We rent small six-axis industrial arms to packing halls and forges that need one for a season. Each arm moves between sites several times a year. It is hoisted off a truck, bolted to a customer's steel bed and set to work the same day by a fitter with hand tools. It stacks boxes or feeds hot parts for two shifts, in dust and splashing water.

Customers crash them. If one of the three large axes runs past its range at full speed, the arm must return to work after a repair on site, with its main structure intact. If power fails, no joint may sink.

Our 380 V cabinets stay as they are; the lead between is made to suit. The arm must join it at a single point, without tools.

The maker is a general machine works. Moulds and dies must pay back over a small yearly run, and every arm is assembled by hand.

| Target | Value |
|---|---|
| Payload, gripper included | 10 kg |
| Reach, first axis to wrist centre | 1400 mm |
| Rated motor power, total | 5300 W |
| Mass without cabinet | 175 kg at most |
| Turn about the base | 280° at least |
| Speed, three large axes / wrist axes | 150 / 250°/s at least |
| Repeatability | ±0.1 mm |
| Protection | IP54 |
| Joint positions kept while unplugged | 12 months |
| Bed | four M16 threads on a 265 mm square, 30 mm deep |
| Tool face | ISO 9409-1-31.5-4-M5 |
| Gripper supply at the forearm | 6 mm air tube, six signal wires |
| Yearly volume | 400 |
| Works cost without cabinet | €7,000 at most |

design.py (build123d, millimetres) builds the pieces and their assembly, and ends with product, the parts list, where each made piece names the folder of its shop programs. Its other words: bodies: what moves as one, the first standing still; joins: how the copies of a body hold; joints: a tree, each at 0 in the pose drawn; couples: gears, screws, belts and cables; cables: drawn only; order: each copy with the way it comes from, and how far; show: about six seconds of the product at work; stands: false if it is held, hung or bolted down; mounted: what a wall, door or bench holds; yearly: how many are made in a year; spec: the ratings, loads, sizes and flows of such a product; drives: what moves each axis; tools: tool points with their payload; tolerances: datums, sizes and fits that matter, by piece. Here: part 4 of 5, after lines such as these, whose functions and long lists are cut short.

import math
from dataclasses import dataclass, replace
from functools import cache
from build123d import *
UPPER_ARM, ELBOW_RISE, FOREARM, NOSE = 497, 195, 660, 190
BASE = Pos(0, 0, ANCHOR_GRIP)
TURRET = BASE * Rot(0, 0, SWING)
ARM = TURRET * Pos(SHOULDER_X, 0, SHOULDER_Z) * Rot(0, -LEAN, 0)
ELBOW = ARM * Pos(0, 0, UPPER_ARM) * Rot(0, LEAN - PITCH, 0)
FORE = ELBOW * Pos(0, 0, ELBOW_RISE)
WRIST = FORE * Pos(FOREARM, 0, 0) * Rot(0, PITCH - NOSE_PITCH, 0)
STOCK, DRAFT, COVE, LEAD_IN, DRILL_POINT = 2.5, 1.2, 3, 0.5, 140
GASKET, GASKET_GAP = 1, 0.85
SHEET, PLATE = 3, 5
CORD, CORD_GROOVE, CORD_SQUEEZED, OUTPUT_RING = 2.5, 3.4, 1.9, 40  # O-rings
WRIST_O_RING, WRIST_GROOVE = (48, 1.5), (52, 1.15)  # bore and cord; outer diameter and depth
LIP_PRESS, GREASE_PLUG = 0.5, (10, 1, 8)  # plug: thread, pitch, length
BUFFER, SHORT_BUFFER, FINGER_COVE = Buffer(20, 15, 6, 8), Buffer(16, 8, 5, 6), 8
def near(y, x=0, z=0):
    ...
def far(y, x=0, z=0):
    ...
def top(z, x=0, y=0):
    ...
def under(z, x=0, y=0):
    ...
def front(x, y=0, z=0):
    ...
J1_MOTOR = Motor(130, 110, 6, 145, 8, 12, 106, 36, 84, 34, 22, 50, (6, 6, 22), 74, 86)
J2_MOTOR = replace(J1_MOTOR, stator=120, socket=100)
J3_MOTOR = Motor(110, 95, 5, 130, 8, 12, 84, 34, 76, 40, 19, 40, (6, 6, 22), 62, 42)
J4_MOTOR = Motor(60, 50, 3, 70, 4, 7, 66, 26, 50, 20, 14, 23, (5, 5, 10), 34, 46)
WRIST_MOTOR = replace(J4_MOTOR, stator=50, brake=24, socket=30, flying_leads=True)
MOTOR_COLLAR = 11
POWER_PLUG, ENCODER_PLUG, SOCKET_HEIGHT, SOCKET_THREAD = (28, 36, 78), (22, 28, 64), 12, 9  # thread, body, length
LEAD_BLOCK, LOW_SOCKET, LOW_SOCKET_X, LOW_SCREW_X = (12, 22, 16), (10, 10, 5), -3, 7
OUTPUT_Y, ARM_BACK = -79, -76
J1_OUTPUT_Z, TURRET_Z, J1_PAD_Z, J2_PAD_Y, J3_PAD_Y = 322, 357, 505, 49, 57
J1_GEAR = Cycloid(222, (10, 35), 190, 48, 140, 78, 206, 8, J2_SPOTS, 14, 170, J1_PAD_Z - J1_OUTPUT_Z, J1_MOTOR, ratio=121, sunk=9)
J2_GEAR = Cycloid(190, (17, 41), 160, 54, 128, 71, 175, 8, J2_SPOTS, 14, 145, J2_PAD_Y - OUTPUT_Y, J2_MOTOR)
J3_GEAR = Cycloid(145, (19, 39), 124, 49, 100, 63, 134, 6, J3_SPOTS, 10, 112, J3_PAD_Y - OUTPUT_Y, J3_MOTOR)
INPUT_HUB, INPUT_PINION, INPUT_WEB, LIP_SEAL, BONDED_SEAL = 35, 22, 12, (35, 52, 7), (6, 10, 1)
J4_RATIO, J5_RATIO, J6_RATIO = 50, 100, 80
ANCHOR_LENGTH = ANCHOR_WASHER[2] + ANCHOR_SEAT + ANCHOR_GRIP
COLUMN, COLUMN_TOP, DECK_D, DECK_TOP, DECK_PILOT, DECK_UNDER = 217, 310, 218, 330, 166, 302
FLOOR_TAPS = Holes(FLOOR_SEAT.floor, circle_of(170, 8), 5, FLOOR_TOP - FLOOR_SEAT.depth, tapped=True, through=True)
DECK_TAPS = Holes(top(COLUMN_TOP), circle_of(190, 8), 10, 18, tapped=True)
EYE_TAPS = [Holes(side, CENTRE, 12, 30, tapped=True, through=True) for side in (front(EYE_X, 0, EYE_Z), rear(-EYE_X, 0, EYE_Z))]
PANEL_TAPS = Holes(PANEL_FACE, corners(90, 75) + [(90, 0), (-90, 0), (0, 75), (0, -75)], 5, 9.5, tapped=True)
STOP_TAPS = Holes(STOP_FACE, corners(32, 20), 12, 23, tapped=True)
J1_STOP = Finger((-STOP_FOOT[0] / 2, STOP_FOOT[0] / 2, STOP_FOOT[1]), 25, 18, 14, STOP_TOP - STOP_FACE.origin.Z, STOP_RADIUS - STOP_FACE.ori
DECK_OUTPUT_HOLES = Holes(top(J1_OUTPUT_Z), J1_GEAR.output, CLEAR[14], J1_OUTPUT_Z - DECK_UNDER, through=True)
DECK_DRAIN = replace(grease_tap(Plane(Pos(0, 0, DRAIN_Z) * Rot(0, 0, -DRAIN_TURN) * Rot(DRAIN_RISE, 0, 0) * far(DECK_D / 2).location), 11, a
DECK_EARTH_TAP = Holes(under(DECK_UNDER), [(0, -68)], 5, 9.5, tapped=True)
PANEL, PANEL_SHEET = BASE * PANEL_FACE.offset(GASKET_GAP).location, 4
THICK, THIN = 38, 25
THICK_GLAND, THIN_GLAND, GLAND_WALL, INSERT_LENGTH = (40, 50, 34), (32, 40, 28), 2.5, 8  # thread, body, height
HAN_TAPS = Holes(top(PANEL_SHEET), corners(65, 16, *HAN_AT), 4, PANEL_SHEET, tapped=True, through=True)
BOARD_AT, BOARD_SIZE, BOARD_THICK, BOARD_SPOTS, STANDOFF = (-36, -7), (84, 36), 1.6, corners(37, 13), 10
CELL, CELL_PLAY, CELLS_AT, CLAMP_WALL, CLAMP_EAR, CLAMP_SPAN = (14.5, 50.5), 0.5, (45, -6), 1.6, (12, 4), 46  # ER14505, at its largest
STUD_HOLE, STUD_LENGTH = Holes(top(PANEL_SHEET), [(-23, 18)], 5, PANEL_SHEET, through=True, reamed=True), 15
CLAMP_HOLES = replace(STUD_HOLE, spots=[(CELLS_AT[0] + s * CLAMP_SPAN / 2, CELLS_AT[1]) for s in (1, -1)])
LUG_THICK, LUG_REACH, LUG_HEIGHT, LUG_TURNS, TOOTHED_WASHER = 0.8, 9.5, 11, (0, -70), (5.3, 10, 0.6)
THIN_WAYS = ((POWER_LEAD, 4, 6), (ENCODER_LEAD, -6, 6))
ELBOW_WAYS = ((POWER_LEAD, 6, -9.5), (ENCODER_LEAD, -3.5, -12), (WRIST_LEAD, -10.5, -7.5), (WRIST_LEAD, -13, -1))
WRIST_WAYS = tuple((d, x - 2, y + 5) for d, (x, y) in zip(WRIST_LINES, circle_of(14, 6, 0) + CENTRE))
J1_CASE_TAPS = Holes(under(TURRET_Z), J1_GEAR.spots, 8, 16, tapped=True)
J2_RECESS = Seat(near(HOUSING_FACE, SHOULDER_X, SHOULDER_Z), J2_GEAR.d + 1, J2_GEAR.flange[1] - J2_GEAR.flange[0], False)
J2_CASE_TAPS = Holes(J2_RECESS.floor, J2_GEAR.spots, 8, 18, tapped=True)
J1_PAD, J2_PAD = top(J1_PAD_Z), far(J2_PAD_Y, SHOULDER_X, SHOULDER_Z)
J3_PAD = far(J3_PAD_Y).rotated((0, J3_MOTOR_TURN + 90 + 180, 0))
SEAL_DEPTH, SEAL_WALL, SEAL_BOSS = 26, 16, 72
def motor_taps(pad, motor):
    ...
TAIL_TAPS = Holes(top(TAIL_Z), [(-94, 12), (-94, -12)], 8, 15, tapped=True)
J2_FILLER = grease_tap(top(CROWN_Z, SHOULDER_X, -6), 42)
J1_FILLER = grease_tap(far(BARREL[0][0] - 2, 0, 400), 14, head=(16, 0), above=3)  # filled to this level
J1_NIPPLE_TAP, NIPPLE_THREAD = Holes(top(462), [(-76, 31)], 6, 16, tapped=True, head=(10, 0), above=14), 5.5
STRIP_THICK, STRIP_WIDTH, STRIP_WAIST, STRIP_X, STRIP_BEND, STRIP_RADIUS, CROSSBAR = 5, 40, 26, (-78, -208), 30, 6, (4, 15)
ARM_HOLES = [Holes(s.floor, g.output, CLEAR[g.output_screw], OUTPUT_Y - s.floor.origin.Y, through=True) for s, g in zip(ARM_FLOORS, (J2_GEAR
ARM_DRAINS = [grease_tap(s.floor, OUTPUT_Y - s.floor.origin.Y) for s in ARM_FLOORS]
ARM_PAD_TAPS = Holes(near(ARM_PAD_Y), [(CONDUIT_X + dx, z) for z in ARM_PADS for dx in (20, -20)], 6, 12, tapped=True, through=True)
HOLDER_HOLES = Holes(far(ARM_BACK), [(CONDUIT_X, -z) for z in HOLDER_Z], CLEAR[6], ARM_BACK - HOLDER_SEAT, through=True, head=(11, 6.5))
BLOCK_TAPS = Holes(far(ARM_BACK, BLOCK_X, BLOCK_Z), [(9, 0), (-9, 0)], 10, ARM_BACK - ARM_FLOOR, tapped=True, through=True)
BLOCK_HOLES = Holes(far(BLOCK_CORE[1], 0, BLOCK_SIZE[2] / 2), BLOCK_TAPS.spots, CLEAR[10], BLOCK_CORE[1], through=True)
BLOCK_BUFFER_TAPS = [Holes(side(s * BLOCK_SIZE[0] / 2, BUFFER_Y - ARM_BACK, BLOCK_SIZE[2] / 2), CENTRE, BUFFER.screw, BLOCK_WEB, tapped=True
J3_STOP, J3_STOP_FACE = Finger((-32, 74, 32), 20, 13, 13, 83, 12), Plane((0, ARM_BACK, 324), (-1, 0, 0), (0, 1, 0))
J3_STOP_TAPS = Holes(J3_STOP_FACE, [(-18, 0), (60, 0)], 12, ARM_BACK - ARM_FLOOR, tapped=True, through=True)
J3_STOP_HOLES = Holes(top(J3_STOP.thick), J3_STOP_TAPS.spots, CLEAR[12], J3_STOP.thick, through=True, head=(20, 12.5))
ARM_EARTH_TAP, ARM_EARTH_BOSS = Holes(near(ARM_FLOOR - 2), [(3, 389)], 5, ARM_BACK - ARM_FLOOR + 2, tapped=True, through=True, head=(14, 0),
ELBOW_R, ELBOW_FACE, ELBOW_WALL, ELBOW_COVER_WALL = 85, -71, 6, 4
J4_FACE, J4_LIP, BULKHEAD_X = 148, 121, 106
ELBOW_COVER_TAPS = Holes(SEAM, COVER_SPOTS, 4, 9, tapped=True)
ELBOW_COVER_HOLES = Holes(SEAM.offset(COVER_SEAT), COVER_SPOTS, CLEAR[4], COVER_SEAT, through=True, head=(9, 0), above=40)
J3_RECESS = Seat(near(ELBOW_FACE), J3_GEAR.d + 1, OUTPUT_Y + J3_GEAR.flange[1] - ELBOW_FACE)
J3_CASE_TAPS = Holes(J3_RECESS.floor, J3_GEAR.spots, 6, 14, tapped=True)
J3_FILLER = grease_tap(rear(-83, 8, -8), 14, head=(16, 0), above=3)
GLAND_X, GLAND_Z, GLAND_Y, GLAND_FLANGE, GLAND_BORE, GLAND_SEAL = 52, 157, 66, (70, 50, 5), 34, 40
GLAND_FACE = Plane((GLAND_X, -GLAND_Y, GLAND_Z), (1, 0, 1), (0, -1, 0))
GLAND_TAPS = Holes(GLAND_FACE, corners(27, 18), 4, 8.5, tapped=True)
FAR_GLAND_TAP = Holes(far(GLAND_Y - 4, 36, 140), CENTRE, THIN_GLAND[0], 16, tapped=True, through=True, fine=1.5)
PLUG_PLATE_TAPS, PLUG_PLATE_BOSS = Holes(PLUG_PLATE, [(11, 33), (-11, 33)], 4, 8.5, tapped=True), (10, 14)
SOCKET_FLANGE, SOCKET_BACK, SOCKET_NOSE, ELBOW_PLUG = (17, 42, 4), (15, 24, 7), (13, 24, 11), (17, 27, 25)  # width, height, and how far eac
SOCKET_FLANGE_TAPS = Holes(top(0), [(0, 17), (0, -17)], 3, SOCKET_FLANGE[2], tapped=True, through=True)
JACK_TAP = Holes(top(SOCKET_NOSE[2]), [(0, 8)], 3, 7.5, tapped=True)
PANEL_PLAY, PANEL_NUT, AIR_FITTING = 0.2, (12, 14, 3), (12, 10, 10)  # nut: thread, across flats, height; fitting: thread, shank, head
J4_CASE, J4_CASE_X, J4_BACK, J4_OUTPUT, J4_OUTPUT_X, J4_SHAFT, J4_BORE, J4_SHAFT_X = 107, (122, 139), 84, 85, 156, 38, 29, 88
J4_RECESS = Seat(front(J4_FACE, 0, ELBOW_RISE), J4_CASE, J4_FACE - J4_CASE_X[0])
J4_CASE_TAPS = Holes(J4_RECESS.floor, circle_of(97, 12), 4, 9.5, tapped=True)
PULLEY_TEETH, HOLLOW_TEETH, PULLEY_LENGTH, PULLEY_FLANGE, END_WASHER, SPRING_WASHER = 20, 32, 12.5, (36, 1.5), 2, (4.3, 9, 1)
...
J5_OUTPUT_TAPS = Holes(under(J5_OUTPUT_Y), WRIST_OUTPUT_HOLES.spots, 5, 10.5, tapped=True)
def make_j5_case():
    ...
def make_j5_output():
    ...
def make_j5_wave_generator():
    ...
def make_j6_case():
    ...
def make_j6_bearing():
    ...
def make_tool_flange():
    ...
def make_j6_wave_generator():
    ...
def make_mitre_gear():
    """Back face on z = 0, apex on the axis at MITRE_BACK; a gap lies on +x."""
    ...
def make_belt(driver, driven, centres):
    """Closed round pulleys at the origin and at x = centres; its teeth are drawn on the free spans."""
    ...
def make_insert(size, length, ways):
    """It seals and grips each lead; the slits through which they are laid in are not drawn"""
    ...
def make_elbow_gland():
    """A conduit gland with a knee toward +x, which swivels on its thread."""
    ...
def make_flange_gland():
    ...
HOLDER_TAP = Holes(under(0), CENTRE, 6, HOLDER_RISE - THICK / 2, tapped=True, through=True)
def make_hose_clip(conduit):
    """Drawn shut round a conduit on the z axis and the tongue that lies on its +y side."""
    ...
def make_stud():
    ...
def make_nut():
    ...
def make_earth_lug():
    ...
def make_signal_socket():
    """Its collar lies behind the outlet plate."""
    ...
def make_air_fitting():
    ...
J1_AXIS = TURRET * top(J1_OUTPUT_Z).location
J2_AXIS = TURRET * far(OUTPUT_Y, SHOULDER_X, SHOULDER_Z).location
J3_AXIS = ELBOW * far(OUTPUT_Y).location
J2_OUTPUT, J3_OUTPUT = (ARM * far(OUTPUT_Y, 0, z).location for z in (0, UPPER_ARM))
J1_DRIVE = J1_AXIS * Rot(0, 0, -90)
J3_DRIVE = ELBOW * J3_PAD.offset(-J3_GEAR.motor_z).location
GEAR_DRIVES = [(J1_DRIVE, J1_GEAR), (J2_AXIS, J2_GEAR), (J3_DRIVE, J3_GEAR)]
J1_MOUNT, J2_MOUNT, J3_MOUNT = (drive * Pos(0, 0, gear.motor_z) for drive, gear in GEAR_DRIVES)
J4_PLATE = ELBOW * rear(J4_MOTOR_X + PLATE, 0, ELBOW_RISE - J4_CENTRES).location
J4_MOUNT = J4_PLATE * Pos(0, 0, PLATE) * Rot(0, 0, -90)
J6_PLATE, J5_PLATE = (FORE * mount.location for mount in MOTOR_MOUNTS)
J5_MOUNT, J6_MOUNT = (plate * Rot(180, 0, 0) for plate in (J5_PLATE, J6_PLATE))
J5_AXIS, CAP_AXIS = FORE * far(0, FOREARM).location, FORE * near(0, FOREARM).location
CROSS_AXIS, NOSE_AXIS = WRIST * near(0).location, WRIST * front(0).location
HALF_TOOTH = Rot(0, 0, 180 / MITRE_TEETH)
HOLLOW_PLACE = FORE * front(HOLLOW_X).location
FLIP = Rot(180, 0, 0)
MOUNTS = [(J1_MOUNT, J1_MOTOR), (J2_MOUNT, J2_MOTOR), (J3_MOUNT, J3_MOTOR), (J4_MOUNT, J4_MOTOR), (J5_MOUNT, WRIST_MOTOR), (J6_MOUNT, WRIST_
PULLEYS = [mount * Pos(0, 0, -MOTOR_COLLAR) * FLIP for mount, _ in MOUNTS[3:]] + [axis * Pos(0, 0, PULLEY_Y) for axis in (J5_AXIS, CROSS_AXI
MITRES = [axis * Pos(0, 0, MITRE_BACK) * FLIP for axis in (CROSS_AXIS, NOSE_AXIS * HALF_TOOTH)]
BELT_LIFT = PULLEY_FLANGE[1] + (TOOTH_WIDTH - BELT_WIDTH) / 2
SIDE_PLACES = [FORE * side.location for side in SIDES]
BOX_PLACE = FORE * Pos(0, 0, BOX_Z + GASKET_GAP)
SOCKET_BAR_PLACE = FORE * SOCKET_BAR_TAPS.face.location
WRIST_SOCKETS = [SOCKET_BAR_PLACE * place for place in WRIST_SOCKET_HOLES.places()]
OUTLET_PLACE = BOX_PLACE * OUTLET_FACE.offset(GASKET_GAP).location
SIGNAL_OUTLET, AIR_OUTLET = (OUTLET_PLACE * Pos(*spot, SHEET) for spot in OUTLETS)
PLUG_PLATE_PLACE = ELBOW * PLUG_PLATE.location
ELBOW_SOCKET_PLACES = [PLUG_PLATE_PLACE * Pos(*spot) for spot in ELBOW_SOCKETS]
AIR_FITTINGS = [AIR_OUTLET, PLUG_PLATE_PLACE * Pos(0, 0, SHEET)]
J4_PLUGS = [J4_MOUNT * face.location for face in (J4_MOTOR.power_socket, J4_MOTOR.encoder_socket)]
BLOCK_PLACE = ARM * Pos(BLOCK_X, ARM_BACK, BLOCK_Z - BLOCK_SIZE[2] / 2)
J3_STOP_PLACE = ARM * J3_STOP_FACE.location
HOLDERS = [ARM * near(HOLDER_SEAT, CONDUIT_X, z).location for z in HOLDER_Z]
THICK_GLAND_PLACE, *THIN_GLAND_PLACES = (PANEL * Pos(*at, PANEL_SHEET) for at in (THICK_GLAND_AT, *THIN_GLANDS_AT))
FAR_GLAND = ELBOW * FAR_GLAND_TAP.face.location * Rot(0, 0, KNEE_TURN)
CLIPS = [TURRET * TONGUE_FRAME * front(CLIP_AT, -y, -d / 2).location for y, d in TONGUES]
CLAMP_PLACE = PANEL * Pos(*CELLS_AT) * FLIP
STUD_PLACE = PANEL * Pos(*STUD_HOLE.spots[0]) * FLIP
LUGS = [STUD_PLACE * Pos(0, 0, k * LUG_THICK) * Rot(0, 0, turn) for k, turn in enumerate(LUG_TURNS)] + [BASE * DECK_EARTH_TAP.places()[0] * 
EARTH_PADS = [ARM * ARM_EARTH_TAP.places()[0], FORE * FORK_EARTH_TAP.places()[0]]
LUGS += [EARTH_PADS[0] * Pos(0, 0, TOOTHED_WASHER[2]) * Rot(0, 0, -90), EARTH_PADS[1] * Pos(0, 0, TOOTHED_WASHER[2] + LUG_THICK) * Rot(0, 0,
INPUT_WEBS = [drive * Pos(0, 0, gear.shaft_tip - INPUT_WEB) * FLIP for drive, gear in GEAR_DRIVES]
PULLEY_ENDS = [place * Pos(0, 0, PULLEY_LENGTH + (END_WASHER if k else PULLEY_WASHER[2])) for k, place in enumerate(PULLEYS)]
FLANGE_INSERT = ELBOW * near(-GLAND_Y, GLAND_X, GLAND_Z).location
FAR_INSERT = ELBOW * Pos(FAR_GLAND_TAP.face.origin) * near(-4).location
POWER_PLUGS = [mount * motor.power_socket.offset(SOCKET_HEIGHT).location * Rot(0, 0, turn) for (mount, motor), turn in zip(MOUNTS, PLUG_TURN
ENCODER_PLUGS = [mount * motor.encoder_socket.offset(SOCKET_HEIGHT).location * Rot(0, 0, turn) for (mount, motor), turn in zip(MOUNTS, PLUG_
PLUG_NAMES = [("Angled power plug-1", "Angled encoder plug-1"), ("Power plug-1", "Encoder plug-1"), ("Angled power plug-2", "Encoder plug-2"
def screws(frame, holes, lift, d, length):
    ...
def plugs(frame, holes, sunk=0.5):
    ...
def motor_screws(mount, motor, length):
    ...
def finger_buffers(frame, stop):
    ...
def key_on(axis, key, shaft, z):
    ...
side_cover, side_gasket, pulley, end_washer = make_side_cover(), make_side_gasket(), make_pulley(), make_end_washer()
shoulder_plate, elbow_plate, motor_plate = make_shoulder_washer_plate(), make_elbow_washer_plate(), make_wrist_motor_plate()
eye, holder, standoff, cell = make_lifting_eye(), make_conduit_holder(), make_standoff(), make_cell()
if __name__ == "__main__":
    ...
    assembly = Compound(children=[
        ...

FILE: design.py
        *[CLAMP_PLACE * Pos(s * CELL[0] / 2, 0, CELL[0] / 2) * Rot(90, 0, 0) * cell for s in (1, -1)],  # Backup cell
        CLAMP_PLACE * make_cell_clamp(),  # Cell clamp-1
        *[PANEL * place * FLIP * make_stud() for place in CLAMP_HOLES.places()],  # Clamp stud
        *[CLAMP_PLACE * Pos(s * CLAMP_SPAN / 2, 0, CLAMP_EAR[1]) * make_nut() for s in (1, -1)],  # Clamp nut
        STUD_PLACE * Pos(0, 0, -PANEL_SHEET) * make_stud(),  # Earth stud-1
        *[place * make_earth_lug() for place in LUGS],  # Earth lug
        STUD_PLACE * Pos(0, 0, 2 * LUG_THICK) * make_nut(),  # Earth nut-1
        *screws(BASE, DECK_EARTH_TAP, LUG_THICK, 5, 8),  # Earth screw
        *[pad * make_ring(*TOOTHED_WASHER) for pad in EARTH_PADS],  # Toothed washer
        *[pad * Pos(0, 0, TOOTHED_WASHER[2] + LUG_THICK) * make_cap_screw(5, 8) for pad in EARTH_PADS],  # Earth screw
        THICK_GLAND_PLACE * make_insert(THICK_GLAND[0] - 2 * GLAND_WALL, INSERT_LENGTH, ELBOW_WAYS + WRIST_WAYS),  # Thick gland insert-1
        *[place * make_insert(THIN_GLAND[0] - 2 * GLAND_WALL, INSERT_LENGTH, THIN_WAYS) for place in (*THIN_GLAND_PLACES, FAR_INSERT)],  # Thin gland insert

        BASE * top(J1_OUTPUT_Z).location * make_cycloid_output(J1_GEAR),  # J1 reducer output-1
        J1_AXIS * make_cycloid_case(J1_GEAR),  # J1 reducer case-1
        *[frame * Pos(0, 0, CORD_SQUEEZED / 2) * make_o_ring(OUTPUT_RING) for frame in (J1_AXIS, J2_AXIS, J3_AXIS)],  # Output O-ring
        J1_AXIS * Pos(0, 0, J1_GEAR.pilot_end + 0.2 - CORD_SQUEEZED / 2) * make_o_ring(J1_GEAR.case_ring),  # J1 case O-ring-1
        *screws(BASE, replace(DECK_OUTPUT_HOLES, face=under(DECK_UNDER)), 0, 14, 40),  # J1 output screw
        TURRET * make_turret(),  # Turret-1
        *screws(TURRET, J1_CASE_TAPS, J1_GEAR.flange[1] - J1_GEAR.flange[0] - J1_GEAR.sunk, 8, 30),  # J1 case screw
        *[drive * Pos(0, 0, gear.motor_z - SEAL_DEPTH - LIP_SEAL[2]) * make_lip_seal() for drive, gear in GEAR_DRIVES],  # Lip seal
        J1_MOUNT * make_stator(J1_MOTOR),  # J1 motor-1
        J1_MOUNT * make_rotor(J1_MOTOR),  # J1 rotor-1
        J1_MOUNT * make_brake(J1_MOTOR),  # J1 brake-1
        J1_MOUNT * make_encoder(J1_MOTOR),  # J1 encoder-1
        J1_DRIVE * make_input_gear(J1_GEAR),  # J1 input gear-1
        *motor_screws(J1_MOUNT, J1_MOTOR, 25),  # J1 motor screw
        *[key_on(mount, *rotor_key(motor)) for mount, motor in MOUNTS[:3]],  # Motor key
        *[web * make_ring(*BONDED_SEAL) for web in INPUT_WEBS],  # Bonded seal
        *[web * Pos(0, 0, BONDED_SEAL[2]) * make_cap_screw(6, 25) for web in INPUT_WEBS],  # Input gear screw
        *[POWER_PLUGS[k] * make_plug(POWER_PLUG, True) for k in (0, 2)],  # Angled power plug
        POWER_PLUGS[1] * make_plug(POWER_PLUG, False),  # Power plug-1
        ENCODER_PLUGS[0] * make_plug(ENCODER_PLUG, True),  # Angled encoder plug-1
        *[place * make_plug(ENCODER_PLUG, False) for place in ENCODER_PLUGS[1:]],  # Encoder plug
        TURRET * make_conduit_bracket(),  # Conduit bracket-1
        *screws(TURRET, TAIL_TAPS, STRIP_THICK, 8, 16),  # Bracket screw with thread lock
        CLIPS[0] * make_hose_clip(THICK),  # Thick clip-1
        *[place * make_hose_clip(THIN) for place in CLIPS[1:]],  # Thin clip
        *plugs(BASE, DECK_DRAIN),  # Grease plug
        *plugs(TURRET, J1_FILLER),  # Grease plug
        *plugs(TURRET, J2_FILLER),  # Grease plug
        *[plug for drain in ARM_DRAINS for plug in plugs(ARM, drain)],  # Grease plug
        *plugs(ELBOW, J3_FILLER),  # Grease plug
        TURRET * J1_NIPPLE_TAP.places()[0] * make_grease_nipple(),  # Grease nipple-1

        J2_AXIS * make_cycloid_case(J2_GEAR),  # J2 reducer case-1
        J2_OUTPUT * make_cycloid_output(J2_GEAR),  # J2 reducer output-1
        J2_AXIS * Pos(0, 0, J2_GEAR.pilot_end + 0.2 - CORD_SQUEEZED / 2) * make_o_ring(J2_GEAR.case_ring),  # J2 case O-ring-1
        *screws(TURRET, J2_CASE_TAPS, J2_RECESS.depth, 8, 40),  # J2 case screw
        J2_MOUNT * make_stator(J2_MOTOR),  # J2 motor-1
        J2_MOUNT * make_rotor(J2_MOTOR),  # J2 rotor-1
        J2_MOUNT * make_brake(J2_MOTOR),  # J2 brake-1
        J2_MOUNT * make_encoder(J2_MOTOR),  # J2 encoder-1
        J2_AXIS * make_input_gear(J2_GEAR),  # J2 input gear-1
        *motor_screws(J2_MOUNT, J2_MOTOR, 25),  # J2 motor screw
        ARM * make_upper_arm(),  # Upper arm-1
        *[ARM * ARM_HOLES[0].face.location * Rot(0, 0, turn) * shoulder_plate for turn in (0, 180)],  # Shoulder washer plate
        *screws(ARM, ARM_HOLES[0], SHEET, 14, 50),  # J2 output screw
        BLOCK_PLACE * make_stop_block(),  # Stop block-1
        *screws(BLOCK_PLACE, BLOCK_HOLES, 0, 10, 40),  # Stop block screw
        *[BLOCK_PLACE * tap.face.location * make_buffer(BUFFER) for tap in BLOCK_BUFFER_TAPS],  # Buffer
        J3_STOP_PLACE * make_j3_stop(),  # J3 stop-1
        *screws(J3_STOP_PLACE, J3_STOP_HOLES, -J3_STOP_HOLES.head[1], 12, 25),  # J3 stop screw
        *finger_buffers(J3_STOP_PLACE, J3_STOP),  # Short buffer
        *[place * holder for place in HOLDERS],  # Conduit holder
        *screws(ARM, HOLDER_HOLES, -HOLDER_HOLES.head[1], 6, 16),  # Holder screw

        *[ARM * ARM_HOLES[1].face.location * Rot(0, 0, turn) * elbow_plate for turn in (0, 180)],  # Elbow washer plate
        *screws(ARM, ARM_HOLES[1], SHEET, 10, 40),  # J3 output screw
        J3_OUTPUT * make_cycloid_output(J3_GEAR),  # J3 reducer output-1
        J3_AXIS * make_cycloid_case(J3_GEAR),  # J3 reducer case-1
        J3_AXIS * Pos(0, 0, J3_GEAR.pilot_end + 0.2 - CORD_SQUEEZED / 2) * make_o_ring(J3_GEAR.case_ring),  # J3 case O-ring-1
        *screws(ELBOW, J3_CASE_TAPS, J3_GEAR.flange[1] - J3_GEAR.flange[0], 6, 30),  # J3 case screw
        ELBOW * J3_RECESS.face.location * make_dust_seal(J3_RECESS.d, 156, ELBOW_FACE - ARM_BACK),  # J3 dust seal-1
        ELBOW * make_elbow_housing(),  # Elbow housing-1
        J3_MOUNT * make_stator(J3_MOTOR),  # J3 motor-1
        J3_MOUNT * make_rotor(J3_MOTOR),  # J3 rotor-1
        J3_MOUNT * make_brake(J3_MOTOR),  # J3 brake-1
        J3_MOUNT * make_encoder(J3_MOTOR),  # J3 encoder-1
        J3_DRIVE * make_input_gear(J3_GEAR),  # J3 input gear-1
        *motor_screws(J3_MOUNT, J3_MOTOR, 25),  # J3 motor screw
        FLANGE_INSERT * make_insert(GLAND_SEAL, GROMMET, ELBOW_WAYS + WRIST_WAYS),  # Flange gland seal-1
        ELBOW * GLAND_FACE.location * make_flange_gland(),  # Flange gland-1
        *screws(ELBOW, GLAND_TAPS, GLAND_FLANGE[2], 4, 12),  # Gland screw
        FAR_GLAND * make_elbow_gland(),  # Elbow gland-1
        PLUG_PLATE_PLACE * make_plug_plate(),  # Plug plate-1
        *screws(ELBOW, PLUG_PLATE_TAPS, SHEET, 4, 10),  # Plug plate screw
        ELBOW_SOCKET_PLACES[0] * make_elbow_socket(),  # Elbow power socket-1
        ELBOW_SOCKET_PLACES[1] * make_elbow_socket(),  # Elbow signal socket-1
        *[screw for place in ELBOW_SOCKET_PLACES for screw in screws(place, SOCKET_FLANGE_TAPS, SHEET, 3, 8)],  # Elbow socket screw
        ELBOW_SOCKET_PLACES[0] * make_elbow_plug(),  # Elbow power plug-1
        ELBOW_SOCKET_PLACES[1] * make_elbow_plug(),  # Elbow signal plug-1
        *[screw for place in ELBOW_SOCKET_PLACES for screw in screws(place, JACK_TAP, ELBOW_PLUG[2] - SOCKET_NOSE[2], 3, 20)],  # Elbow plug screw
        ELBOW * make_elbow_cover(),  # Elbow cover-1
        *screws(ELBOW, ELBOW_COVER_HOLES, 0, 4, 12),  # Elbow cover screw

        FORE * make_j4_case(),  # J4 reducer case-1
        FORE * make_j4_output(),  # J4 reducer output-1
        FORE * make_j4_wave_generator(),  # J4 wave generator-1

        *screws(ELBOW, J4_CASE_TAPS, J4_CASE_X[1] - J4_CASE_X[0], 4, 25),  # J4 case screw
        ELBOW * J4_RECESS.face.location * make_dust_seal(J4_RECESS.d, 118, NECK_X - J4_FACE),  # J4 dust seal-1
        HOLLOW_PLACE * make_hollow_pulley(),  # Hollow pulley-1
        *[HOLLOW_PLACE * tap.places(FLAT_DEPTH + 8)[0] * make_set_screw(5, 8) for tap in HOLLOW_TAPS],  # Pulley set screw
        J4_PLATE * make_j4_motor_plate(),  # J4 motor plate-1
        *screws(ELBOW, J4_PLATE_TAPS, PLATE, 6, 14),  # J4 plate screw with thread lock
        J4_MOUNT * make_stator(J4_MOTOR),  # J4 motor-1
        J4_MOUNT * make_rotor(J4_MOTOR),  # J4 rotor-1
        J4_MOUNT * make_brake(J4_MOTOR),  # J4 brake-1
        J4_MOUNT * make_encoder(J4_MOTOR),  # J4 encoder-1
        *motor_screws(J4_MOUNT, J4_MOTOR, 12),  # J4 motor screw
        J4_PLUGS[0] * make_low_plug(),  # J4 power plug-1
        J4_PLUGS[1] * make_low_plug(),  # J4 encoder plug-1
        *[place * Pos(LOW_SCREW_X, 0, LEAD_BLOCK[0]) * make_cap_screw(3, 16) for place in J4_PLUGS],  # J4 plug screw
        PULLEYS[0] * Pos(0, 0, BELT_LIFT) * Rot(0, 0, 180) * make_belt(PULLEY_TEETH, HOLLOW_TEETH, J4_CENTRES),  # J4 belt-1
        *[place * pulley for place in PULLEYS],  # Pulley
        PULLEYS[0] * Pos(0, 0, PULLEY_LENGTH) * make_ring(*PULLEY_WASHER),  # Pulley washer-1
        *[place * Pos(0, 0, PULLEY_LENGTH) * end_washer for place in PULLEYS[1:]],  # End washer
        *[place * make_ring(*SPRING_WASHER) for place in PULLEY_ENDS],  # Spring washer
        *[place * Pos(0, 0, SPRING_WASHER[2]) * make_button_screw() for place in PULLEY_ENDS],  # Pulley screw
        *[key_on(place, J4_MOTOR.key, J4_MOTOR.shaft, PULLEY_KEY_AT) for place in PULLEYS],  # Pulley key
        FORE * make_cable_sleeve(),  # Cable sleeve-1
        FORE * make_forearm_neck(),  # Forearm neck-1
        *screws(FORE, NECK_SPOT_FACES, -STOCK, 4, 20),  # J4 output screw
        FORE * NECK_PIN.places(-8)[0] * make_dowel(),  # Joint dowel-1
        FORE * front(JOINT_X + SPIGOT).location * make_lead_grommet(),  # Lead grommet-1
        *screws(FORE, FORK_TAPS, JOINT_FLANGE, 8, 30),  # Joint screw

        FORE * make_wrist_fork(),  # Wrist fork-1
        *[place * side_gasket for place in SIDE_PLACES],  # Side gasket
        *[place * Pos(0, 0, GASKET_GAP) * side_cover for place in SIDE_PLACES],  # Side cover
        *screws(SIDE_PLACES[0], SIDE_COVER_HOLES, GASKET_GAP, 4, 10),  # Near cover screw
        *screws(SIDE_PLACES[1], SIDE_COVER_HOLES, GASKET_GAP, 4, 10),  # Far cover screw
        FORE * Pos(0, 0, BOX_Z) * make_box_gasket(),  # Box gasket-1
        BOX_PLACE * make_outlet_box(),  # Outlet box-1
        *screws(BOX_PLACE, BOX_HOLES, 0, 4, 10),  # Box screw
        BOX_PLACE * OUTLET_FACE.location * make_outlet_gasket(),  # Outlet gasket-1
        OUTLET_PLACE * make_outlet_plate(),  # Outlet plate-1
        *screws(BOX_PLACE, OUTLET_TAPS, GASKET_GAP + SHEET, 3, 10),  # Outlet screw
        SIGNAL_OUTLET * make_signal_socket(),  # Signal socket-1
        SIGNAL_OUTLET * make_panel_nut(SIGNAL_NUT),  # Signal socket nut-1
        *[place * make_air_fitting() for place in AIR_FITTINGS],  # Air fitting
        *[place * Pos(0, 0, -SHEET) * FLIP * make_panel_nut(PANEL_NUT) for place in AIR_FITTINGS],  # Air fitting nut
        *screws(FORE, FORK_TOP_TAP, 0, 6, 8),  # Fork top screw
        *[place * motor_plate for place in (J5_PLATE, J6_PLATE)],  # Wrist motor plate
        SOCKET_BAR_PLACE * make_socket_bar(),  # Socket bar-1
        *screws(SOCKET_BAR_PLACE, SOCKET_BAR_HOLES, 0, 4, 25),  # Socket bar screw
        *[place * make_wrist_socket() for place in WRIST_SOCKETS[0::2]],  # Wrist power socket
        *[place * make_wrist_socket() for place in WRIST_SOCKETS[1::2]],  # Wrist encoder socket
        *[place * make_panel_nut(PANEL_NUT) for place in WRIST_SOCKETS],  # Wrist socket nut
        *[place * Pos(0, 0, PANEL_NUT[2]) * make_wrist_plug() for place in WRIST_SOCKETS[0::2]],  # Wrist power plug
        *[place * Pos(0, 0, PANEL_NUT[2]) * make_wrist_plug() for place in WRIST_SOCKETS[1::2]],  # Wrist encoder plug
        *screws(FORE, MOTOR_PLATE_TAPS[1], PLATE, 5, 12),  # J5 plate screw with thread lock
        *screws(FORE, MOTOR_PLATE_TAPS[0], PLATE, 5, 12),  # J6 plate screw with thread lock
        J5_MOUNT * make_stator(WRIST_MOTOR),  # J5 motor-1
        J5_MOUNT * make_rotor(WRIST_MOTOR),  # J5 rotor-1
        J5_MOUNT * make_brake(WRIST_MOTOR),  # J5 brake-1
        J5_MOUNT * make_encoder(WRIST_MOTOR),  # J5 encoder-1
        *motor_screws(J5_MOUNT, WRIST_MOTOR, 12),  # J5 motor screw
        J5_PLATE * Pos(0, 0, MOTOR_COLLAR + BELT_LIFT) * make_belt(PULLEY_TEETH, PULLEY_TEETH, FOREARM - J5_MOTOR_X),  # J5 belt-1
        J5_AXIS * make_j5_case(),  # J5 reducer case-1
        WRIST * far(0).location * make_j5_output(),  # J5 reducer output-1
        J5_AXIS * make_j5_wave_generator(),  # J5 wave generator-1
        *screws(J5_AXIS, CAP_HOLES, 0, 5, 14),  # J5 case screw
        WRIST * make_wrist_body(),  # Wrist body-1
        *screws(WRIST, replace(WRIST_OUTPUT_HOLES, face=near(J5_WALL_Y)), 0, 5, 16),  # J5 output screw
        CROSS_AXIS * make_trunnion(),  # Trunnion-1
        *screws(CROSS_AXIS, TRUNNION_HOLES, 0, 4, 12),  # Trunnion screw
        CROSS_AXIS * Pos(0, 0, OUTER_BEARING_Y) * make_inner_ring(6808),  # Cheek bearing inner ring-1
        CAP_AXIS * Pos(0, 0, OUTER_BEARING_Y) * make_outer_ring(6808),  # Cheek bearing outer ring-1
        CAP_AXIS * make_bearing_cap(),  # Bearing cap-1
        *screws(CAP_AXIS, CAP_HOLES, 0, 5, 14),  # Bearing cap screw

        J6_MOUNT * make_stator(WRIST_MOTOR),  # J6 motor-1
        J6_MOUNT * make_rotor(WRIST_MOTOR),  # J6 rotor-1
        J6_MOUNT * make_brake(WRIST_MOTOR),  # J6 brake-1
        J6_MOUNT * make_encoder(WRIST_MOTOR),  # J6 encoder-1
        *motor_screws(J6_MOUNT, WRIST_MOTOR, 12),  # J6 motor screw
        J6_PLATE * Pos(0, 0, MOTOR_COLLAR + BELT_LIFT) * make_belt(PULLEY_TEETH, PULLEY_TEETH, FOREARM - J6_MOTOR_X),  # J6 belt-1
        CROSS_AXIS * make_cross_shaft(),  # Cross shaft-1
        CROSS_AXIS * Pos(0, 0, INNER_BEARING_Y) * make_inner_ring(6902),  # Cross bearing inner ring-1
        CROSS_AXIS * Pos(0, 0, INNER_BEARING_Y) * make_outer_ring(6902),  # Cross bearing outer ring-1
        CROSS_AXIS * Pos(0, 0, OUTER_BEARING_Y) * make_inner_ring(6002),  # Pulley bearing inner ring-1
        CROSS_AXIS * Pos(0, 0, OUTER_BEARING_Y) * make_outer_ring(6002),  # Pulley bearing outer ring-1
        CROSS_AXIS * Pos(0, 0, OUTER_BEARING_Y) * FLIP * make_wave_washer(),  # Cross wave washer-1
        CROSS_AXIS * Pos(0, 0, CROSS_SEAL_Y) * make_lip_seal(MITRE_SEAL),  # Cross shaft seal-1
        NOSE_AXIS * make_seal_carrier(),  # Seal carrier-1
        NOSE_AXIS * Pos(0, 0, CARRIER_X) * make_lip_seal(MITRE_SEAL),  # Gear room seal-1
        NOSE_AXIS * Pos(0, 0, CARRIER_GROOVE[1] + CARRIER_GROOVE[2] / 2) * make_o_ring(*CARRIER_O_RING),  # Carrier O-ring-1
        NOSE_AXIS * Pos(0, 0, RING_SEAL_X + RING_SEAL[2]) * FLIP * make_lip_seal(RING_SEAL),  # Ring seal-1
        *[WRIST * face.offset(WRIST_GROOVE[1] / 2).location * make_o_ring(*WRIST_O_RING) for face in (TRUNNION_GROOVE.floor, front(J6_X))],  # Wrist O-ring
        *[plug for port in GEAR_PORTS for plug in plugs(WRIST, port)],  # Gear room plug
        *[place * Pos(0, 0, -MITRE_SHIM[2]) * make_ring(*MITRE_SHIM) for place in MITRES],  # Mitre shim
        CROSS_AXIS * Pos(0, 0, PULLEY_Y - SPACER_LENGTH) * make_pulley_spacer(),  # Pulley spacer-1
        *[place * make_mitre_gear() for place in MITRES],  # Mitre gear
        *[place * Pos(0, 0, MITRE_LENGTH) * make_ring(*MITRE_WASHER) for place in MITRES],  # Mitre washer
        *[place * Pos(0, 0, MITRE_LENGTH + MITRE_WASHER[2]) * make_button_screw() for place in MITRES],  # Mitre screw with thread lock
        key_on(CROSS_AXIS, *CROSS_SHAFT_KEYS[0]),  # Small key
        *[key_on(NOSE_AXIS * HALF_TOOTH, *key) for key in NOSE_SHAFT_KEYS],  # Small key
        NOSE_AXIS * HALF_TOOTH * make_nose_shaft(),  # Nose shaft-1
        NOSE_AXIS * Pos(0, 0, REAR_BEARING_X) * make_inner_ring(6004),  # Rear bearing inner ring-1
        NOSE_AXIS * Pos(0, 0, REAR_BEARING_X) * make_outer_ring(6004),  # Rear bearing outer ring-1
        NOSE_AXIS * Pos(0, 0, FRONT_BEARING_X) * make_inner_ring(6002),  # Front bearing inner ring-1
        NOSE_AXIS * Pos(0, 0, FRONT_BEARING_X) * make_outer_ring(6002),  # Front bearing outer ring-1
        NOSE_AXIS * Pos(0, 0, FRONT_BEARING_X + BEARINGS[6002][2]) * make_wave_washer(),  # Wave washer-1
        WRIST * make_wrist_ring(),  # Wrist ring-1
        *screws(WRIST, RING_HOLES, -RING_HOLES.head[1], 4, 16),  # Ring screw
        *plugs(WRIST, RING_FILLER, 1),  # Ring plug
        WRIST * make_j6_case(),  # J6 reducer case-1
        WRIST * make_j6_bearing(),  # J6 output bearing-1
        WRIST * make_tool_flange(),  # Tool flange-1
        NOSE_AXIS * HALF_TOOTH * make_j6_wave_generator(),  # J6 wave generator-1
        NOSE_AXIS * Pos(0, 0, WAVE_HUB[1]) * make_ring(*MITRE_WASHER),  # Generator washer-1
        NOSE_AXIS * Pos(0, 0, WAVE_HUB[1] + MITRE_WASHER[2]) * make_button_screw(),  # Generator screw with thread lock-1
        *screws(WRIST, J6_TAPS, J6_FLANGE[1], 4, 16),  # J6 case screw
    ])


# ---------------------------------------------------------------- the product
WHITE, BLACK, BLUE, BLACKENED = "#e9e7ec paint", "#0c0c0d paint", "#8fb0ec paint", "blackened steel"

# Socket cap screws, class 12.9, set with thread lock: how many, thread and length.
SCREWS = {"Floor screw": (8, 5, 12), "Deck screw": (8, 10, 25), "J1 stop screw": (4, 12, 45), "Panel screw": (8, 5, 12), "Connector screw": (4, 4, 8), "Board screw": (4, 3, 8),
          "Earth screw": (3, 5, 8), "J1 output screw": (6, 14, 40), "J1 case screw": (16, 8, 30), "J1 motor screw": (4, 8, 25), "Input gear screw": (3, 6, 25),
          "Bracket screw with thread lock": (2, 8, 16), "J2 case screw": (16, 8, 40), "J2 motor screw": (4, 8, 25), "J2 output screw": (6, 14, 50), "Stop block screw": (2, 10, 40), "J3 stop screw": (2, 12, 25), "Holder screw": (2, 6, 16),
          "J3 output screw": (6, 10, 40), "J3 case screw": (16, 6, 30), "J3 motor screw": (4, 8, 25), "Gland screw": (4, 4, 12), "Elbow cover screw": (4, 4, 12), "J4 case screw": (12, 4, 25),
          "J4 plate screw with thread lock": (2, 6, 14), "J4 motor screw": (4, 4, 12), "J4 output screw": (12, 4, 20), "Joint screw": (4, 8, 30), "Near cover screw": (5, 4, 10), "Far cover screw": (5, 4, 10),
          "Box screw": (4, 4, 10), "J5 plate screw with thread lock": (4, 5, 12), "J6 plate screw with thread lock": (4, 5, 12), "J5 motor screw": (4, 4, 12), "J5 case screw": (8, 5, 14), "J5 output screw": (8, 5, 16),
          "Trunnion screw": (6, 4, 12), "Bearing cap screw": (8, 5, 14), "J6 motor screw": (4, 4, 12), "Ring screw": (8, 4, 16), "J6 case screw": (8, 4, 16), "J4 plug screw": (2, 3, 16), "Socket bar screw": (2, 4, 25),
          "Plug plate screw": (2, 4, 10), "Elbow socket screw": (4, 3, 8), "Elbow plug screw": (2, 3, 20), "Outlet screw": (4, 3, 10), "Fork top screw": (1, 6, 8)}
COUNTS = {name: size[0] for name, size in SCREWS.items()} | {
    "Anchor screw": 4, "Anchor washer": 4, "Lifting eye": 2, "Thin gland": 2, "Thin locknut": 2, "Standoff": 4, "Clamp stud": 2, "Clamp nut": 2, "Backup cell": 2, "Thin clip": 2, "Shoulder washer plate": 2, "Elbow washer plate": 2,
    "Conduit holder": 2, "Pulley set screw": 2, "Side gasket": 2, "Side cover": 2, "Wrist motor plate": 2, "Buffer": 2, "Wrist socket nut": 4,
    "Wrist power socket": 2, "Wrist encoder socket": 2, "Wrist power plug": 2, "Wrist encoder plug": 2, "Wrist O-ring": 2, "Gear room plug": 2}


def every(*names):
    """All copies of these pieces; a name that ends in a number is that one copy."""
    return [copy for name in names for copy in ([name] if name[-1].isdigit() else [f"{name}-{k + 1}" for k in range(COUNTS.get(name, 1))])]


def point(frame, x=0, y=0, z=0):
    return tuple(round(v, 4) for v in (frame * Pos(x, y, z)).position)


def way(frame, x=0, y=0, z=1):
    return tuple(round(v, 7) for v in ((frame * Pos(x, y, z)).position - frame.position).normalized())


def move(frame, x, y, z):
    return [round(v, 4) for v in (frame * Pos(x, y, z)).position - frame.position]


def made(name, material, finish, *tapped):
    return {name: {"folder": name.lower().replace(" ", "_"), "material": material, "finish": finish, "threads": threads(*tapped)}}


def bought(name, what, finish=None, material=None, grams=None, tapped=None, **more):
    given = {"bought": what, "finish": finish, "material": material, "grams": grams, "threads": tapped, **more}
    return {name: {word: value for word, value in given.items() if value}}


def servo(axis, motor, rating, brake, grams):
    what = f"{axis} AC servo motor {rating}, {motor.frame} mm frame, with 24 V brake {brake} N m, 23-bit absolute encoder and thermistor" + ", and a shaft seal" * (not motor.small)
    return (bought(f"{axis} motor", what, "#141415 paint", "aluminium", grams[0], socket_threads(motor, motor.power_socket, POWER_PLUG))
            | bought(f"{axis} rotor", what, "steel", "steel", grams[1], threads(rotor_tap(motor))) | bought(f"{axis} brake", what, "#141415 paint", "steel", grams[2])
            | bought(f"{axis} encoder", what, "#1b1b1c plastic", "aluminium", grams[3], socket_threads(motor, motor.encoder_socket, ENCODER_PLUG)))


def cycloid(axis, gear, size, finish, grams):
    what = f"cycloidal reducer {size}, ratio {gear.ratio}, with angular-contact main bearings and input gear"
    return (bought(f"{axis} reducer case", what, finish, "steel", grams[0]) | bought(f"{axis} reducer output", what, "steel", "steel", grams[1], threads(output_taps(gear)))
            | bought(f"{axis} input gear", what, "steel", "steel", grams[2]))


def bearing(name, number):
    return bought(f"{name} inner ring", f"BEARING {number}") | bought(f"{name} outer ring", f"BEARING {number}")


def round_plug(name, what, plug, grams):
    return bought(name, f"keyed round {what}", "#1a1a1b plastic", "zinc", grams, [thread(Plane.XY, plug[0], 0, SOCKET_THREAD + 1, pitch=1.5)])


def wrist_connector(kind, what):
    size, _, _, grip = WRIST_PLUG
    return (bought(f"Wrist {kind} socket", f"keyed rear-mounting panel socket M12, {what}", "nickel", "brass", 9, [thread(Plane.XY, size, -SOCKET_BAR[0], PANEL_NUT[2] + grip, True, 1)])
            | bought(f"Wrist {kind} plug", f"keyed plug M12, {what}", "black plastic", "PA6", 10, [thread(Plane.XY, size, 0, grip + 1, pitch=1)]))


def elbow_connector(kind, what):
    return (bought(f"Elbow {kind} socket", f"keyed rectangular rear-mounting socket, {what}", "black plastic", "PA6", 16, threads(SOCKET_FLANGE_TAPS, JACK_TAP))
            | bought(f"Elbow {kind} plug", f"keyed rectangular plug, {what}", "black plastic", "PA6", 14))


def panel_nut(name, nut):
    return bought(name, f"panel nut M{nut[0]} x 1", "nickel", "brass", None, [thread(Plane.XY, nut[0], 0, nut[2], pitch=1)])


def buffer(name, size, grams):
    return bought(name, f"polyurethane buffer {size.d} x {size.height} with M{size.screw} stud", "#e3e266 plastic", "TPU", grams, [thread(Plane.XY, size.screw, 0, -size.stud, True)])


def o_ring(name, bore_d, cord=CORD):
    return bought(name, f"ORING {bore_d}x{cord}")


def shaft_seal(name, size, grams):
    return bought(name, "shaft seal {} x {} x {}, NBR".format(*size), "black rubber", NITRILE, grams)


J4_UNIT = f"hollow strain wave reducer size 25, ratio {J4_RATIO}, with crossed-roller bearing"
J5_UNIT = f"strain wave reducer size 20, ratio {J5_RATIO}, with crossed-roller bearing and input shaft"
J6_UNIT = f"strain wave reducer size 17, ratio {J6_RATIO}, with crossed-roller bearing"
PRELOAD_WASHER = f"bearing preload wave washer 26 x 31.5 x {WAVE_STRIP}, nested, {WAVE_TURNS} turns of {WAVES} waves, 3.6 high when free, 180 N at {WAVE_WASHER[2]}"
CAST_AL, BAR_AL, STEEL, SHEET_STEEL, STRONG_STEEL, NITRILE = "aluminium A356", "aluminium 6061-T6", "steel C45", "mild steel S235", "structural steel S355", "rubber NBR"

PIECES = (
    made("Pedestal", "cast iron", BLACK, FLOOR_TAPS, DECK_TAPS, *EYE_TAPS, PANEL_TAPS, STOP_TAPS) | made("Deck", STEEL, "#4c4e50 steel", DECK_DRAIN, DECK_EARTH_TAP) | made("J1 stop", STRONG_STEEL, BLACKENED, J1_STOP.buffer_tap)
    | made("Connector panel", SHEET_STEEL, "zinc steel", HAN_TAPS) | made("Panel gasket", NITRILE, "black rubber") | made("Cell clamp", "PA12", "black plastic")
    | made("Battery board", "FR4", "green plastic") | made("Floor plate", SHEET_STEEL, "zinc steel") | made("Floor gasket", NITRILE, "black rubber")
    | made("Turret", "cast iron", WHITE, J1_CASE_TAPS, J2_CASE_TAPS, motor_taps(J1_PAD, J1_MOTOR), motor_taps(J2_PAD, J2_MOTOR), TAIL_TAPS, J1_FILLER, J1_NIPPLE_TAP, J2_FILLER)
    | made("Conduit bracket", STRONG_STEEL, "zinc steel")
    | made("Upper arm", CAST_AL, WHITE, *ARM_DRAINS, ARM_PAD_TAPS, BLOCK_TAPS, J3_STOP_TAPS, ARM_EARTH_TAP) | made("Shoulder washer plate", STEEL, BLACKENED) | made("Elbow washer plate", STEEL, BLACKENED)
    | made("Stop block", STRONG_STEEL, BLACKENED, *BLOCK_BUFFER_TAPS) | made("J3 stop", STRONG_STEEL, BLACKENED, J3_STOP.buffer_tap)
    | made("Elbow housing", CAST_AL, WHITE, J3_CASE_TAPS, motor_taps(J3_PAD, J3_MOTOR), J3_FILLER, J4_CASE_TAPS, J4_PLATE_TAPS, GLAND_TAPS, FAR_GLAND_TAP, ELBOW_COVER_TAPS, PLUG_PLATE_TAPS)
    | made("Elbow cover", CAST_AL, WHITE) | made("J4 motor plate", SHEET_STEEL, "zinc steel", PLATE_TAPS) | made("Hollow pulley", BAR_AL, "aluminium", *HOLLOW_TAPS)
    | made("Plug plate", BAR_AL, "aluminium") | made("Cable sleeve", "PA6", "#efe9d8 plastic") | made("Forearm neck", CAST_AL, WHITE) | made("Lead grommet", NITRILE, "black rubber")
    | made("Wrist fork", CAST_AL, WHITE, FORK_TAPS, *SIDE_TAPS, *CHEEK_TAPS, *MOTOR_PLATE_TAPS, SOCKET_BAR_TAPS, FORK_EARTH_TAP, FORK_TOP_TAP, BOX_TAPS) | made("Side cover", CAST_AL, BLUE) | made("Side gasket", NITRILE, "black rubber")
    | made("Outlet box", BAR_AL, WHITE, OUTLET_TAPS) | made("Outlet plate", BAR_AL, "aluminium") | made("Outlet gasket", NITRILE, "black rubber")
    | made("Box gasket", NITRILE, "black rubber") | made("Wrist motor plate", BAR_AL, "aluminium", PLATE_TAPS)
    | made("Pulley", BAR_AL, "aluminium") | made("End washer", SHEET_STEEL, "zinc steel") | made("Pulley spacer", BAR_AL, "aluminium")
    | made("Wrist body", CAST_AL, WHITE, TRUNNION_TAPS, RING_TAPS, *GEAR_PORTS) | made("Trunnion", BAR_AL, "aluminium") | made("Bearing cap", BAR_AL, "aluminium")
    | made("Cross shaft", "alloy steel 42CrMo4", BLACKENED, MITRE_END_TAP, PULLEY_END_TAP) | made("Nose shaft", "alloy steel 42CrMo4", BLACKENED, MITRE_END_TAP, WAVE_END_TAP)
    | made("Wrist ring", BAR_AL, "aluminium", J6_TAPS, RING_FILLER) | made("Socket bar", BAR_AL, "aluminium") | made("Seal carrier", BAR_AL, "aluminium")

    | servo("J1", J1_MOTOR, "1500 W, 4.8 N m, 3000 rpm, 4500 rpm at most", 16, (4800, 1800, 1500, 400)) | servo("J2", J2_MOTOR, "2000 W, 6.4 N m, 3000 rpm, 4500 rpm at most", 16, (5400, 2100, 1500, 400))
    | servo("J3", J3_MOTOR, "1000 W, 3.2 N m, 3000 rpm, 4500 rpm at most", 8, (2700, 1000, 900, 300)) | servo("J4", J4_MOTOR, "400 W, 1.27 N m, 3000 rpm, 5000 rpm at most", 1.5, (850, 350, 350, 100))
    | servo("J5", WRIST_MOTOR, "200 W, 0.64 N m, 3000 rpm, 5000 rpm at most", 1.5, (580, 240, 330, 100)) | servo("J6", WRIST_MOTOR, "200 W, 0.64 N m, 3000 rpm, 5000 rpm at most", 1.5, (580, 240, 330, 100))
    | cycloid("J1", J1_GEAR, "80E, 784 N m", "#77797c steel", (5400, 7300, 450)) | cycloid("J2", J2_GEAR, "40E, 412 N m", BLACKENED, (3700, 5600, 250)) | cycloid("J3", J3_GEAR, "20E, 167 N m", BLACKENED, (1900, 2800, 280))
    | bought("J4 reducer case", J4_UNIT, BLACKENED, "steel", 700) | bought("J4 reducer output", J4_UNIT, "steel", "steel", 500, threads(J4_OUTPUT_TAPS)) | bought("J4 wave generator", J4_UNIT, "steel", "steel", 350)
    | bought("J5 reducer case", J5_UNIT, BLACKENED, "steel", 560) | bought("J5 reducer output", J5_UNIT, "steel", "steel", 260, threads(J5_OUTPUT_TAPS))
    | bought("J5 wave generator", J5_UNIT, "steel", "steel", 150, threads(PULLEY_END_TAP))

    | bought("J6 reducer case", J6_UNIT, "#101011 paint", "steel", 330) | bought("J6 output bearing", J6_UNIT, "#6d696b steel", "steel", 100)
    | bought("Tool flange", J6_UNIT, "steel", "steel", 180, threads(TOOL_TAPS)) | bought("J6 wave generator", J6_UNIT, "steel", "steel", 80)
    | bought("J4 belt", "timing belt HTD 300-5M-9", "black rubber", "rubber", 11) | bought("J5 belt", "timing belt HTD 330-5M-9", "black rubber", "rubber", 12)
    | bought("J6 belt", "timing belt HTD 500-5M-9", "black rubber", "rubber", 18)
    | bought("Mitre gear", "mitre gear, module 1.5, 20 teeth, case-hardened, bore 10 with keyway", "steel", "steel", 35) | bought("Mitre washer", "washer 4.3 x 14 x 1.2", "steel", "steel")
    | bearing("Cross bearing", 6902) | bearing("Pulley bearing", 6002) | bearing("Rear bearing", 6004) | bearing("Front bearing", 6002)
    | bought("Cheek bearing inner ring", "ball bearing 6808-2RS, 40 x 52 x 7", "steel", "steel", 12) | bought("Cheek bearing outer ring", "ball bearing 6808-2RS, 40 x 52 x 7", "steel", "steel", 21)
    | bought("Wave washer", PRELOAD_WASHER, BLACKENED, "spring steel", 2, flexible=True) | bought("Cross wave washer", PRELOAD_WASHER, BLACKENED, "spring steel", 2, flexible=True)
    | bought("Mitre shim", "shim ring 10 x 18 x 0.5, from a set of 0.1 to 1", "steel", "steel") | bought("Gear room plug", "ISO4026 M6x6", BLACKENED)
    | bought("Generator washer", "washer 4.3 x 14 x 1.2", "steel", "steel") | bought("Generator screw with thread lock", "ISO7380 M4x10") | bought("Pulley washer", "washer 4.3 x 20 x 1.5", "zinc steel", "steel")
    | bought("Spring washer", "conical spring washer DIN 6796 M4, 1.3 high when free, screwed flat", BLACKENED, "spring steel") | bought("Toothed washer", "toothed lock washer DIN 6798 A M5", "zinc steel", "steel")
    | bought("Bonded seal", "self-centring bonded seal M6, steel ring with NBR lip", "zinc steel", "steel")
    | bought("Motor key", "key DIN 6885 A 6x6x22", "steel", "steel")
    | bought("Pulley key", "key DIN 6885 A 5x5x10", "steel", "steel") | bought("Small key", "key DIN 6885 A 3x3x8", "steel", "steel") | bought("Joint dowel", "ISO2338 6x16")
    | shaft_seal("Lip seal", LIP_SEAL, 14) | shaft_seal("Cross shaft seal", MITRE_SEAL, 3) | shaft_seal("Gear room seal", MITRE_SEAL, 3) | shaft_seal("Ring seal", RING_SEAL, 3)
    | o_ring("Wrist O-ring", *WRIST_O_RING) | o_ring("Carrier O-ring", *CARRIER_O_RING) | bought("J3 dust seal", "axial dust seal 146, NBR", "black rubber", NITRILE, 25)
    | bought("J4 dust seal", "axial dust seal 107, NBR", "black rubber", NITRILE, 16)
    | o_ring("Output O-ring", OUTPUT_RING) | o_ring("J1 case O-ring", J1_GEAR.case_ring)
    | o_ring("J2 case O-ring", J2_GEAR.case_ring) | o_ring("J3 case O-ring", J3_GEAR.case_ring)
    | buffer("Buffer", BUFFER, 12) | buffer("Short buffer", SHORT_BUFFER, 6)
    | bought("Grease nipple", "grease nipple DIN 71412 A M6", "brass", "brass", 3, [thread(Plane.XY, J1_NIPPLE_TAP.d, 0, -NIPPLE_THREAD, True)])
    | bought("Lifting eye", "eye bolt DIN 580 M12", "zinc steel", "steel", 180, [thread(Plane.XY, 12, 0, -20.5, True)]) | bought("Anchor washer", "ISO7089 M16", BLACKENED)
    | bought("Anchor screw", f"ISO4762 M16x{ANCHOR_LENGTH}", BLACKENED)
    | bought("Grease plug", "taper plug DIN 906 M10 x 1", BLACKENED, "steel", 4, [thread(Plane.XY, GREASE_PLUG[0], 0, -GREASE_PLUG[2], True, GREASE_PLUG[1])])
    | bought("Ring plug", "ISO4026 M5x5", BLACKENED) | bought("Pulley set screw", "ISO4026 M5x8")  # plugs and set screws are set with thread lock
    | bought("Pulley screw", "ISO7380 M4x10 with thread lock") | bought("Mitre screw with thread lock", "ISO7380 M4x10") | bought("Standoff", f"STANDOFF M3x{PANEL_SHEET + STANDOFF}")
    | bought("Clamp stud", f"STUD M5x{STUD_LENGTH}") | bought("Clamp nut", "ISO7040 M5")
    | bought("Earth stud", f"STUD M5x{STUD_LENGTH}") | bought("Earth nut", "ISO7040 M5") | bought("Earth lug", "angled ring terminal M5, 2.5 mm2", "tin", "copper", 1)
    | bought("Thick gland insert", "split sealing insert for an M40 gland, 11 ways", "black rubber", NITRILE, 7) | bought("Thin gland insert", "split sealing insert for an M32 gland, 2 ways", "black rubber", NITRILE, 5)
    | bought("Harness connector", "heavy-duty connector size 24B, bulkhead housing with gasket and levers; 76 contacts and earth: two modules of 3 x 40 A + 4 x 10 A and "
             "a double one of 20 x 16 A, all 500 V, a signal module of 42, and an air module", "#8d9195 paint", "aluminium", 420)
    | round_plug("Power plug", "straight motor plug, 8 poles, 500 V 30 A", POWER_PLUG, 110) | round_plug("Angled power plug", "angled motor plug, 8 poles, 500 V 30 A", POWER_PLUG, 130)
    | round_plug("Encoder plug", "straight encoder plug, 9 poles", ENCODER_PLUG, 55) | round_plug("Angled encoder plug", "angled encoder plug, 9 poles", ENCODER_PLUG, 65)
    | bought("J4 power plug", "keyed low elbow motor plug, 6 poles, 500 V 8 A", "black plastic", "PA6", 8) | bought("J4 encoder plug", "keyed low elbow encoder plug, 9 poles", "black plastic", "PA6", 8)
    | wrist_connector("power", "M-coded, 6 poles, 630 V 8 A") | wrist_connector("encoder", "A-coded, 8 poles, screened")
    | elbow_connector("power", "12 poles and earth, 500 V 8 A") | elbow_connector("signal", "26 poles, screened, 50 V 2 A")
    | bought("Thick gland", "conduit gland M40 x 1.5", "black plastic", "PA6", 40, [thread(Plane.XY, THICK_GLAND[0], 0, -12, True, 1.5)])
    | bought("Thin gland", "conduit gland M32 x 1.5", "black plastic", "PA6", 22, [thread(Plane.XY, THIN_GLAND[0], 0, -12, True, 1.5)])
    | bought("Elbow gland", "swivelling elbow conduit gland M32 x 1.5", "black plastic", "PA6", 40, [thread(Plane.XY, THIN_GLAND[0], 0, -12, True, 1.5)])
    | bought("Thick locknut", "gland locknut M40 x 1.5", "black plastic", "PA6", 5, [thread(Plane.XY, THICK_GLAND[0], 0, 5, pitch=1.5)])
    | bought("Thin locknut", "gland locknut M32 x 1.5", "black plastic", "PA6", 3, [thread(Plane.XY, THIN_GLAND[0], 0, 5, pitch=1.5)])
    | bought("Flange gland seal", "split sealing washer 40 x 4 for a flanged gland, 11 ways", "black rubber", NITRILE, 4)
    | bought("Flange gland", "flanged conduit gland 38", "#4a4c51 plastic", "PA6", 60) | bought("Conduit holder", "worm-drive band clamp 32-50 with M6 boss", "stainless steel", "stainless steel 304", 30, threads(HOLDER_TAP))
    | bought("Thick clip", "worm-drive hose clip 32-50", "stainless steel", "stainless steel 304", 13) | bought("Thin clip", "worm-drive hose clip 20-32", "stainless steel", "stainless steel 304", 11)
    | bought("Backup cell", "lithium cell ER14505 3.6 V 2.4 Ah, with leads and plug", "#1565b8 plastic", "steel", 19)
    | bought("Signal socket", "keyed rear-mounting round panel socket M16 with sealing ring, 8 poles, 30 V 2 A", "#2b2a28 steel", "brass", 18, [thread(Plane.XY, SIGNAL_NUT[0], -SHEET, 13, True, 1)])
    | bought("Air fitting", "push-in bulkhead air fitting for 6 mm tube, M12 x 1", "nickel", "brass", 12, [thread(Plane.XY, AIR_FITTING[0], 0, -AIR_FITTING[1], True, 1)])
    | panel_nut("Signal socket nut", SIGNAL_NUT) | panel_nut("Air fitting nut", PANEL_NUT) | panel_nut("Wrist socket nut", PANEL_NUT)
    | {name: {"bought": f"ISO4762 M{d}x{length}", "finish": BLACKENED if name == "J6 case screw" else "#a09890 steel"} for name, (_, d, length) in SCREWS.items()})


def motor_parts(axis):
    return every(f"{axis} motor", f"{axis} brake", f"{axis} encoder")


def pulley_washer(k):
    """J4's motor pulley slides into its belt, so its washer is small; that belt runs between this pulley's flange and the hollow pulley's."""
    return f"End washer-{k - 1}" if k > 1 else "Pulley washer-1"


def pulley_parts(k):
    return every(f"Pulley-{k}", pulley_washer(k), f"Spring washer-{k}", f"Pulley screw-{k}", f"Pulley key-{k}")


BODIES = {
    "pedestal": every("Pedestal"),
    "turret": motor_parts("J1") + motor_parts("J2") + every(
        "Turret", "J1 reducer case", "J1 case O-ring", "J1 case screw", "Lip seal-1", "Lip seal-2", "J1 motor screw", "J2 motor screw", *PLUG_NAMES[0], *PLUG_NAMES[1],
        "Conduit bracket", "Bracket screw with thread lock", "Thick clip", "Thin clip", "Grease plug-2", "Grease plug-3", "Grease nipple", "J2 reducer case", "J2 case O-ring", "J2 case screw"),
    "upper arm": every("Upper arm", "J2 reducer output", "Output O-ring-2", "Shoulder washer plate", "J2 output screw", "Stop block", "Stop block screw", "Buffer",
                       "J3 stop", "J3 stop screw", "Short buffer-3", "Short buffer-4", "Toothed washer-1", "Earth lug-4", "Earth screw-2",
                       "Conduit holder", "Holder screw", "Grease plug-4", "Grease plug-5", "Elbow washer plate", "J3 output screw", "J3 reducer output", "Output O-ring-3"),
    "elbow": motor_parts("J3") + motor_parts("J4") + every(
        "Elbow housing", "J3 reducer case", "J3 case O-ring", "J3 case screw", "J3 dust seal", "Lip seal-3", "J3 motor screw", *PLUG_NAMES[2], "Grease plug-6", "Flange gland", "Gland screw",
        "Elbow gland", "Flange gland seal", "Thin gland insert-3", "Elbow cover", "Elbow cover screw", "J4 reducer case", "J4 case screw", "J4 dust seal", "J4 motor plate", "J4 plate screw with thread lock", "J4 motor screw", "J4 belt",
        "J4 power plug", "J4 encoder plug", "J4 plug screw", "Plug plate", "Plug plate screw", "Elbow power socket", "Elbow signal socket", "Elbow socket screw", "Elbow power plug", "Elbow signal plug",
        "Elbow plug screw", "Air fitting-2", "Air fitting nut-2"),
    "forearm": motor_parts("J5") + motor_parts("J6") + every(
        "Forearm neck", "J4 reducer output", "Cable sleeve", "J4 output screw", "Joint dowel", "Lead grommet", "Joint screw", "Wrist fork", "Side gasket", "Side cover", "Near cover screw", "Far cover screw", "Box gasket",
        "Outlet box", "Box screw", "Outlet gasket", "Outlet plate", "Outlet screw", "Signal socket", "Signal socket nut", "Air fitting-1", "Air fitting nut-1", "Fork top screw",
        "Toothed washer-2", "Earth lug-5", "Earth screw-3", "Wrist socket nut", "Wrist motor plate", "J5 plate screw with thread lock", "J6 plate screw with thread lock", "J5 motor screw", "J6 motor screw", "J5 belt", "J6 belt", "J5 reducer case",
        "J5 case screw", "Cheek bearing outer ring", "Bearing cap", "Bearing cap screw", "Socket bar", "Socket bar screw", "Wrist power socket", "Wrist encoder socket", "Wrist power plug", "Wrist encoder plug"),
    "wrist": every("Wrist body", "J5 reducer output", "J5 output screw", "Trunnion", "Trunnion screw", "Cheek bearing inner ring", "Cross bearing outer ring", "Pulley bearing outer ring", "Rear bearing outer ring",
                   "Front bearing outer ring", "Wave washer", "Wrist ring", "Ring screw", "Ring plug", "J6 reducer case", "J6 output bearing", "J6 case screw",
                   "Cross wave washer", "Cross shaft seal", "Seal carrier", "Carrier O-ring", "Gear room seal", "Ring seal", "Wrist O-ring", "Gear room plug"),
    "flange": every("Tool flange"),
    "J1 rotor": every("J1 rotor", "J1 input gear", "Motor key-1", "Bonded seal-1", "Input gear screw-1"),
    "J2 rotor": every("J2 rotor", "J2 input gear", "Motor key-2", "Bonded seal-2", "Input gear screw-2"),
    "J3 rotor": every("J3 rotor", "J3 input gear", "Motor key-3", "Bonded seal-3", "Input gear screw-3"),
    "J4 rotor": every("J4 rotor") + pulley_parts(1),
    "J5 rotor": every("J5 rotor") + pulley_parts(2),
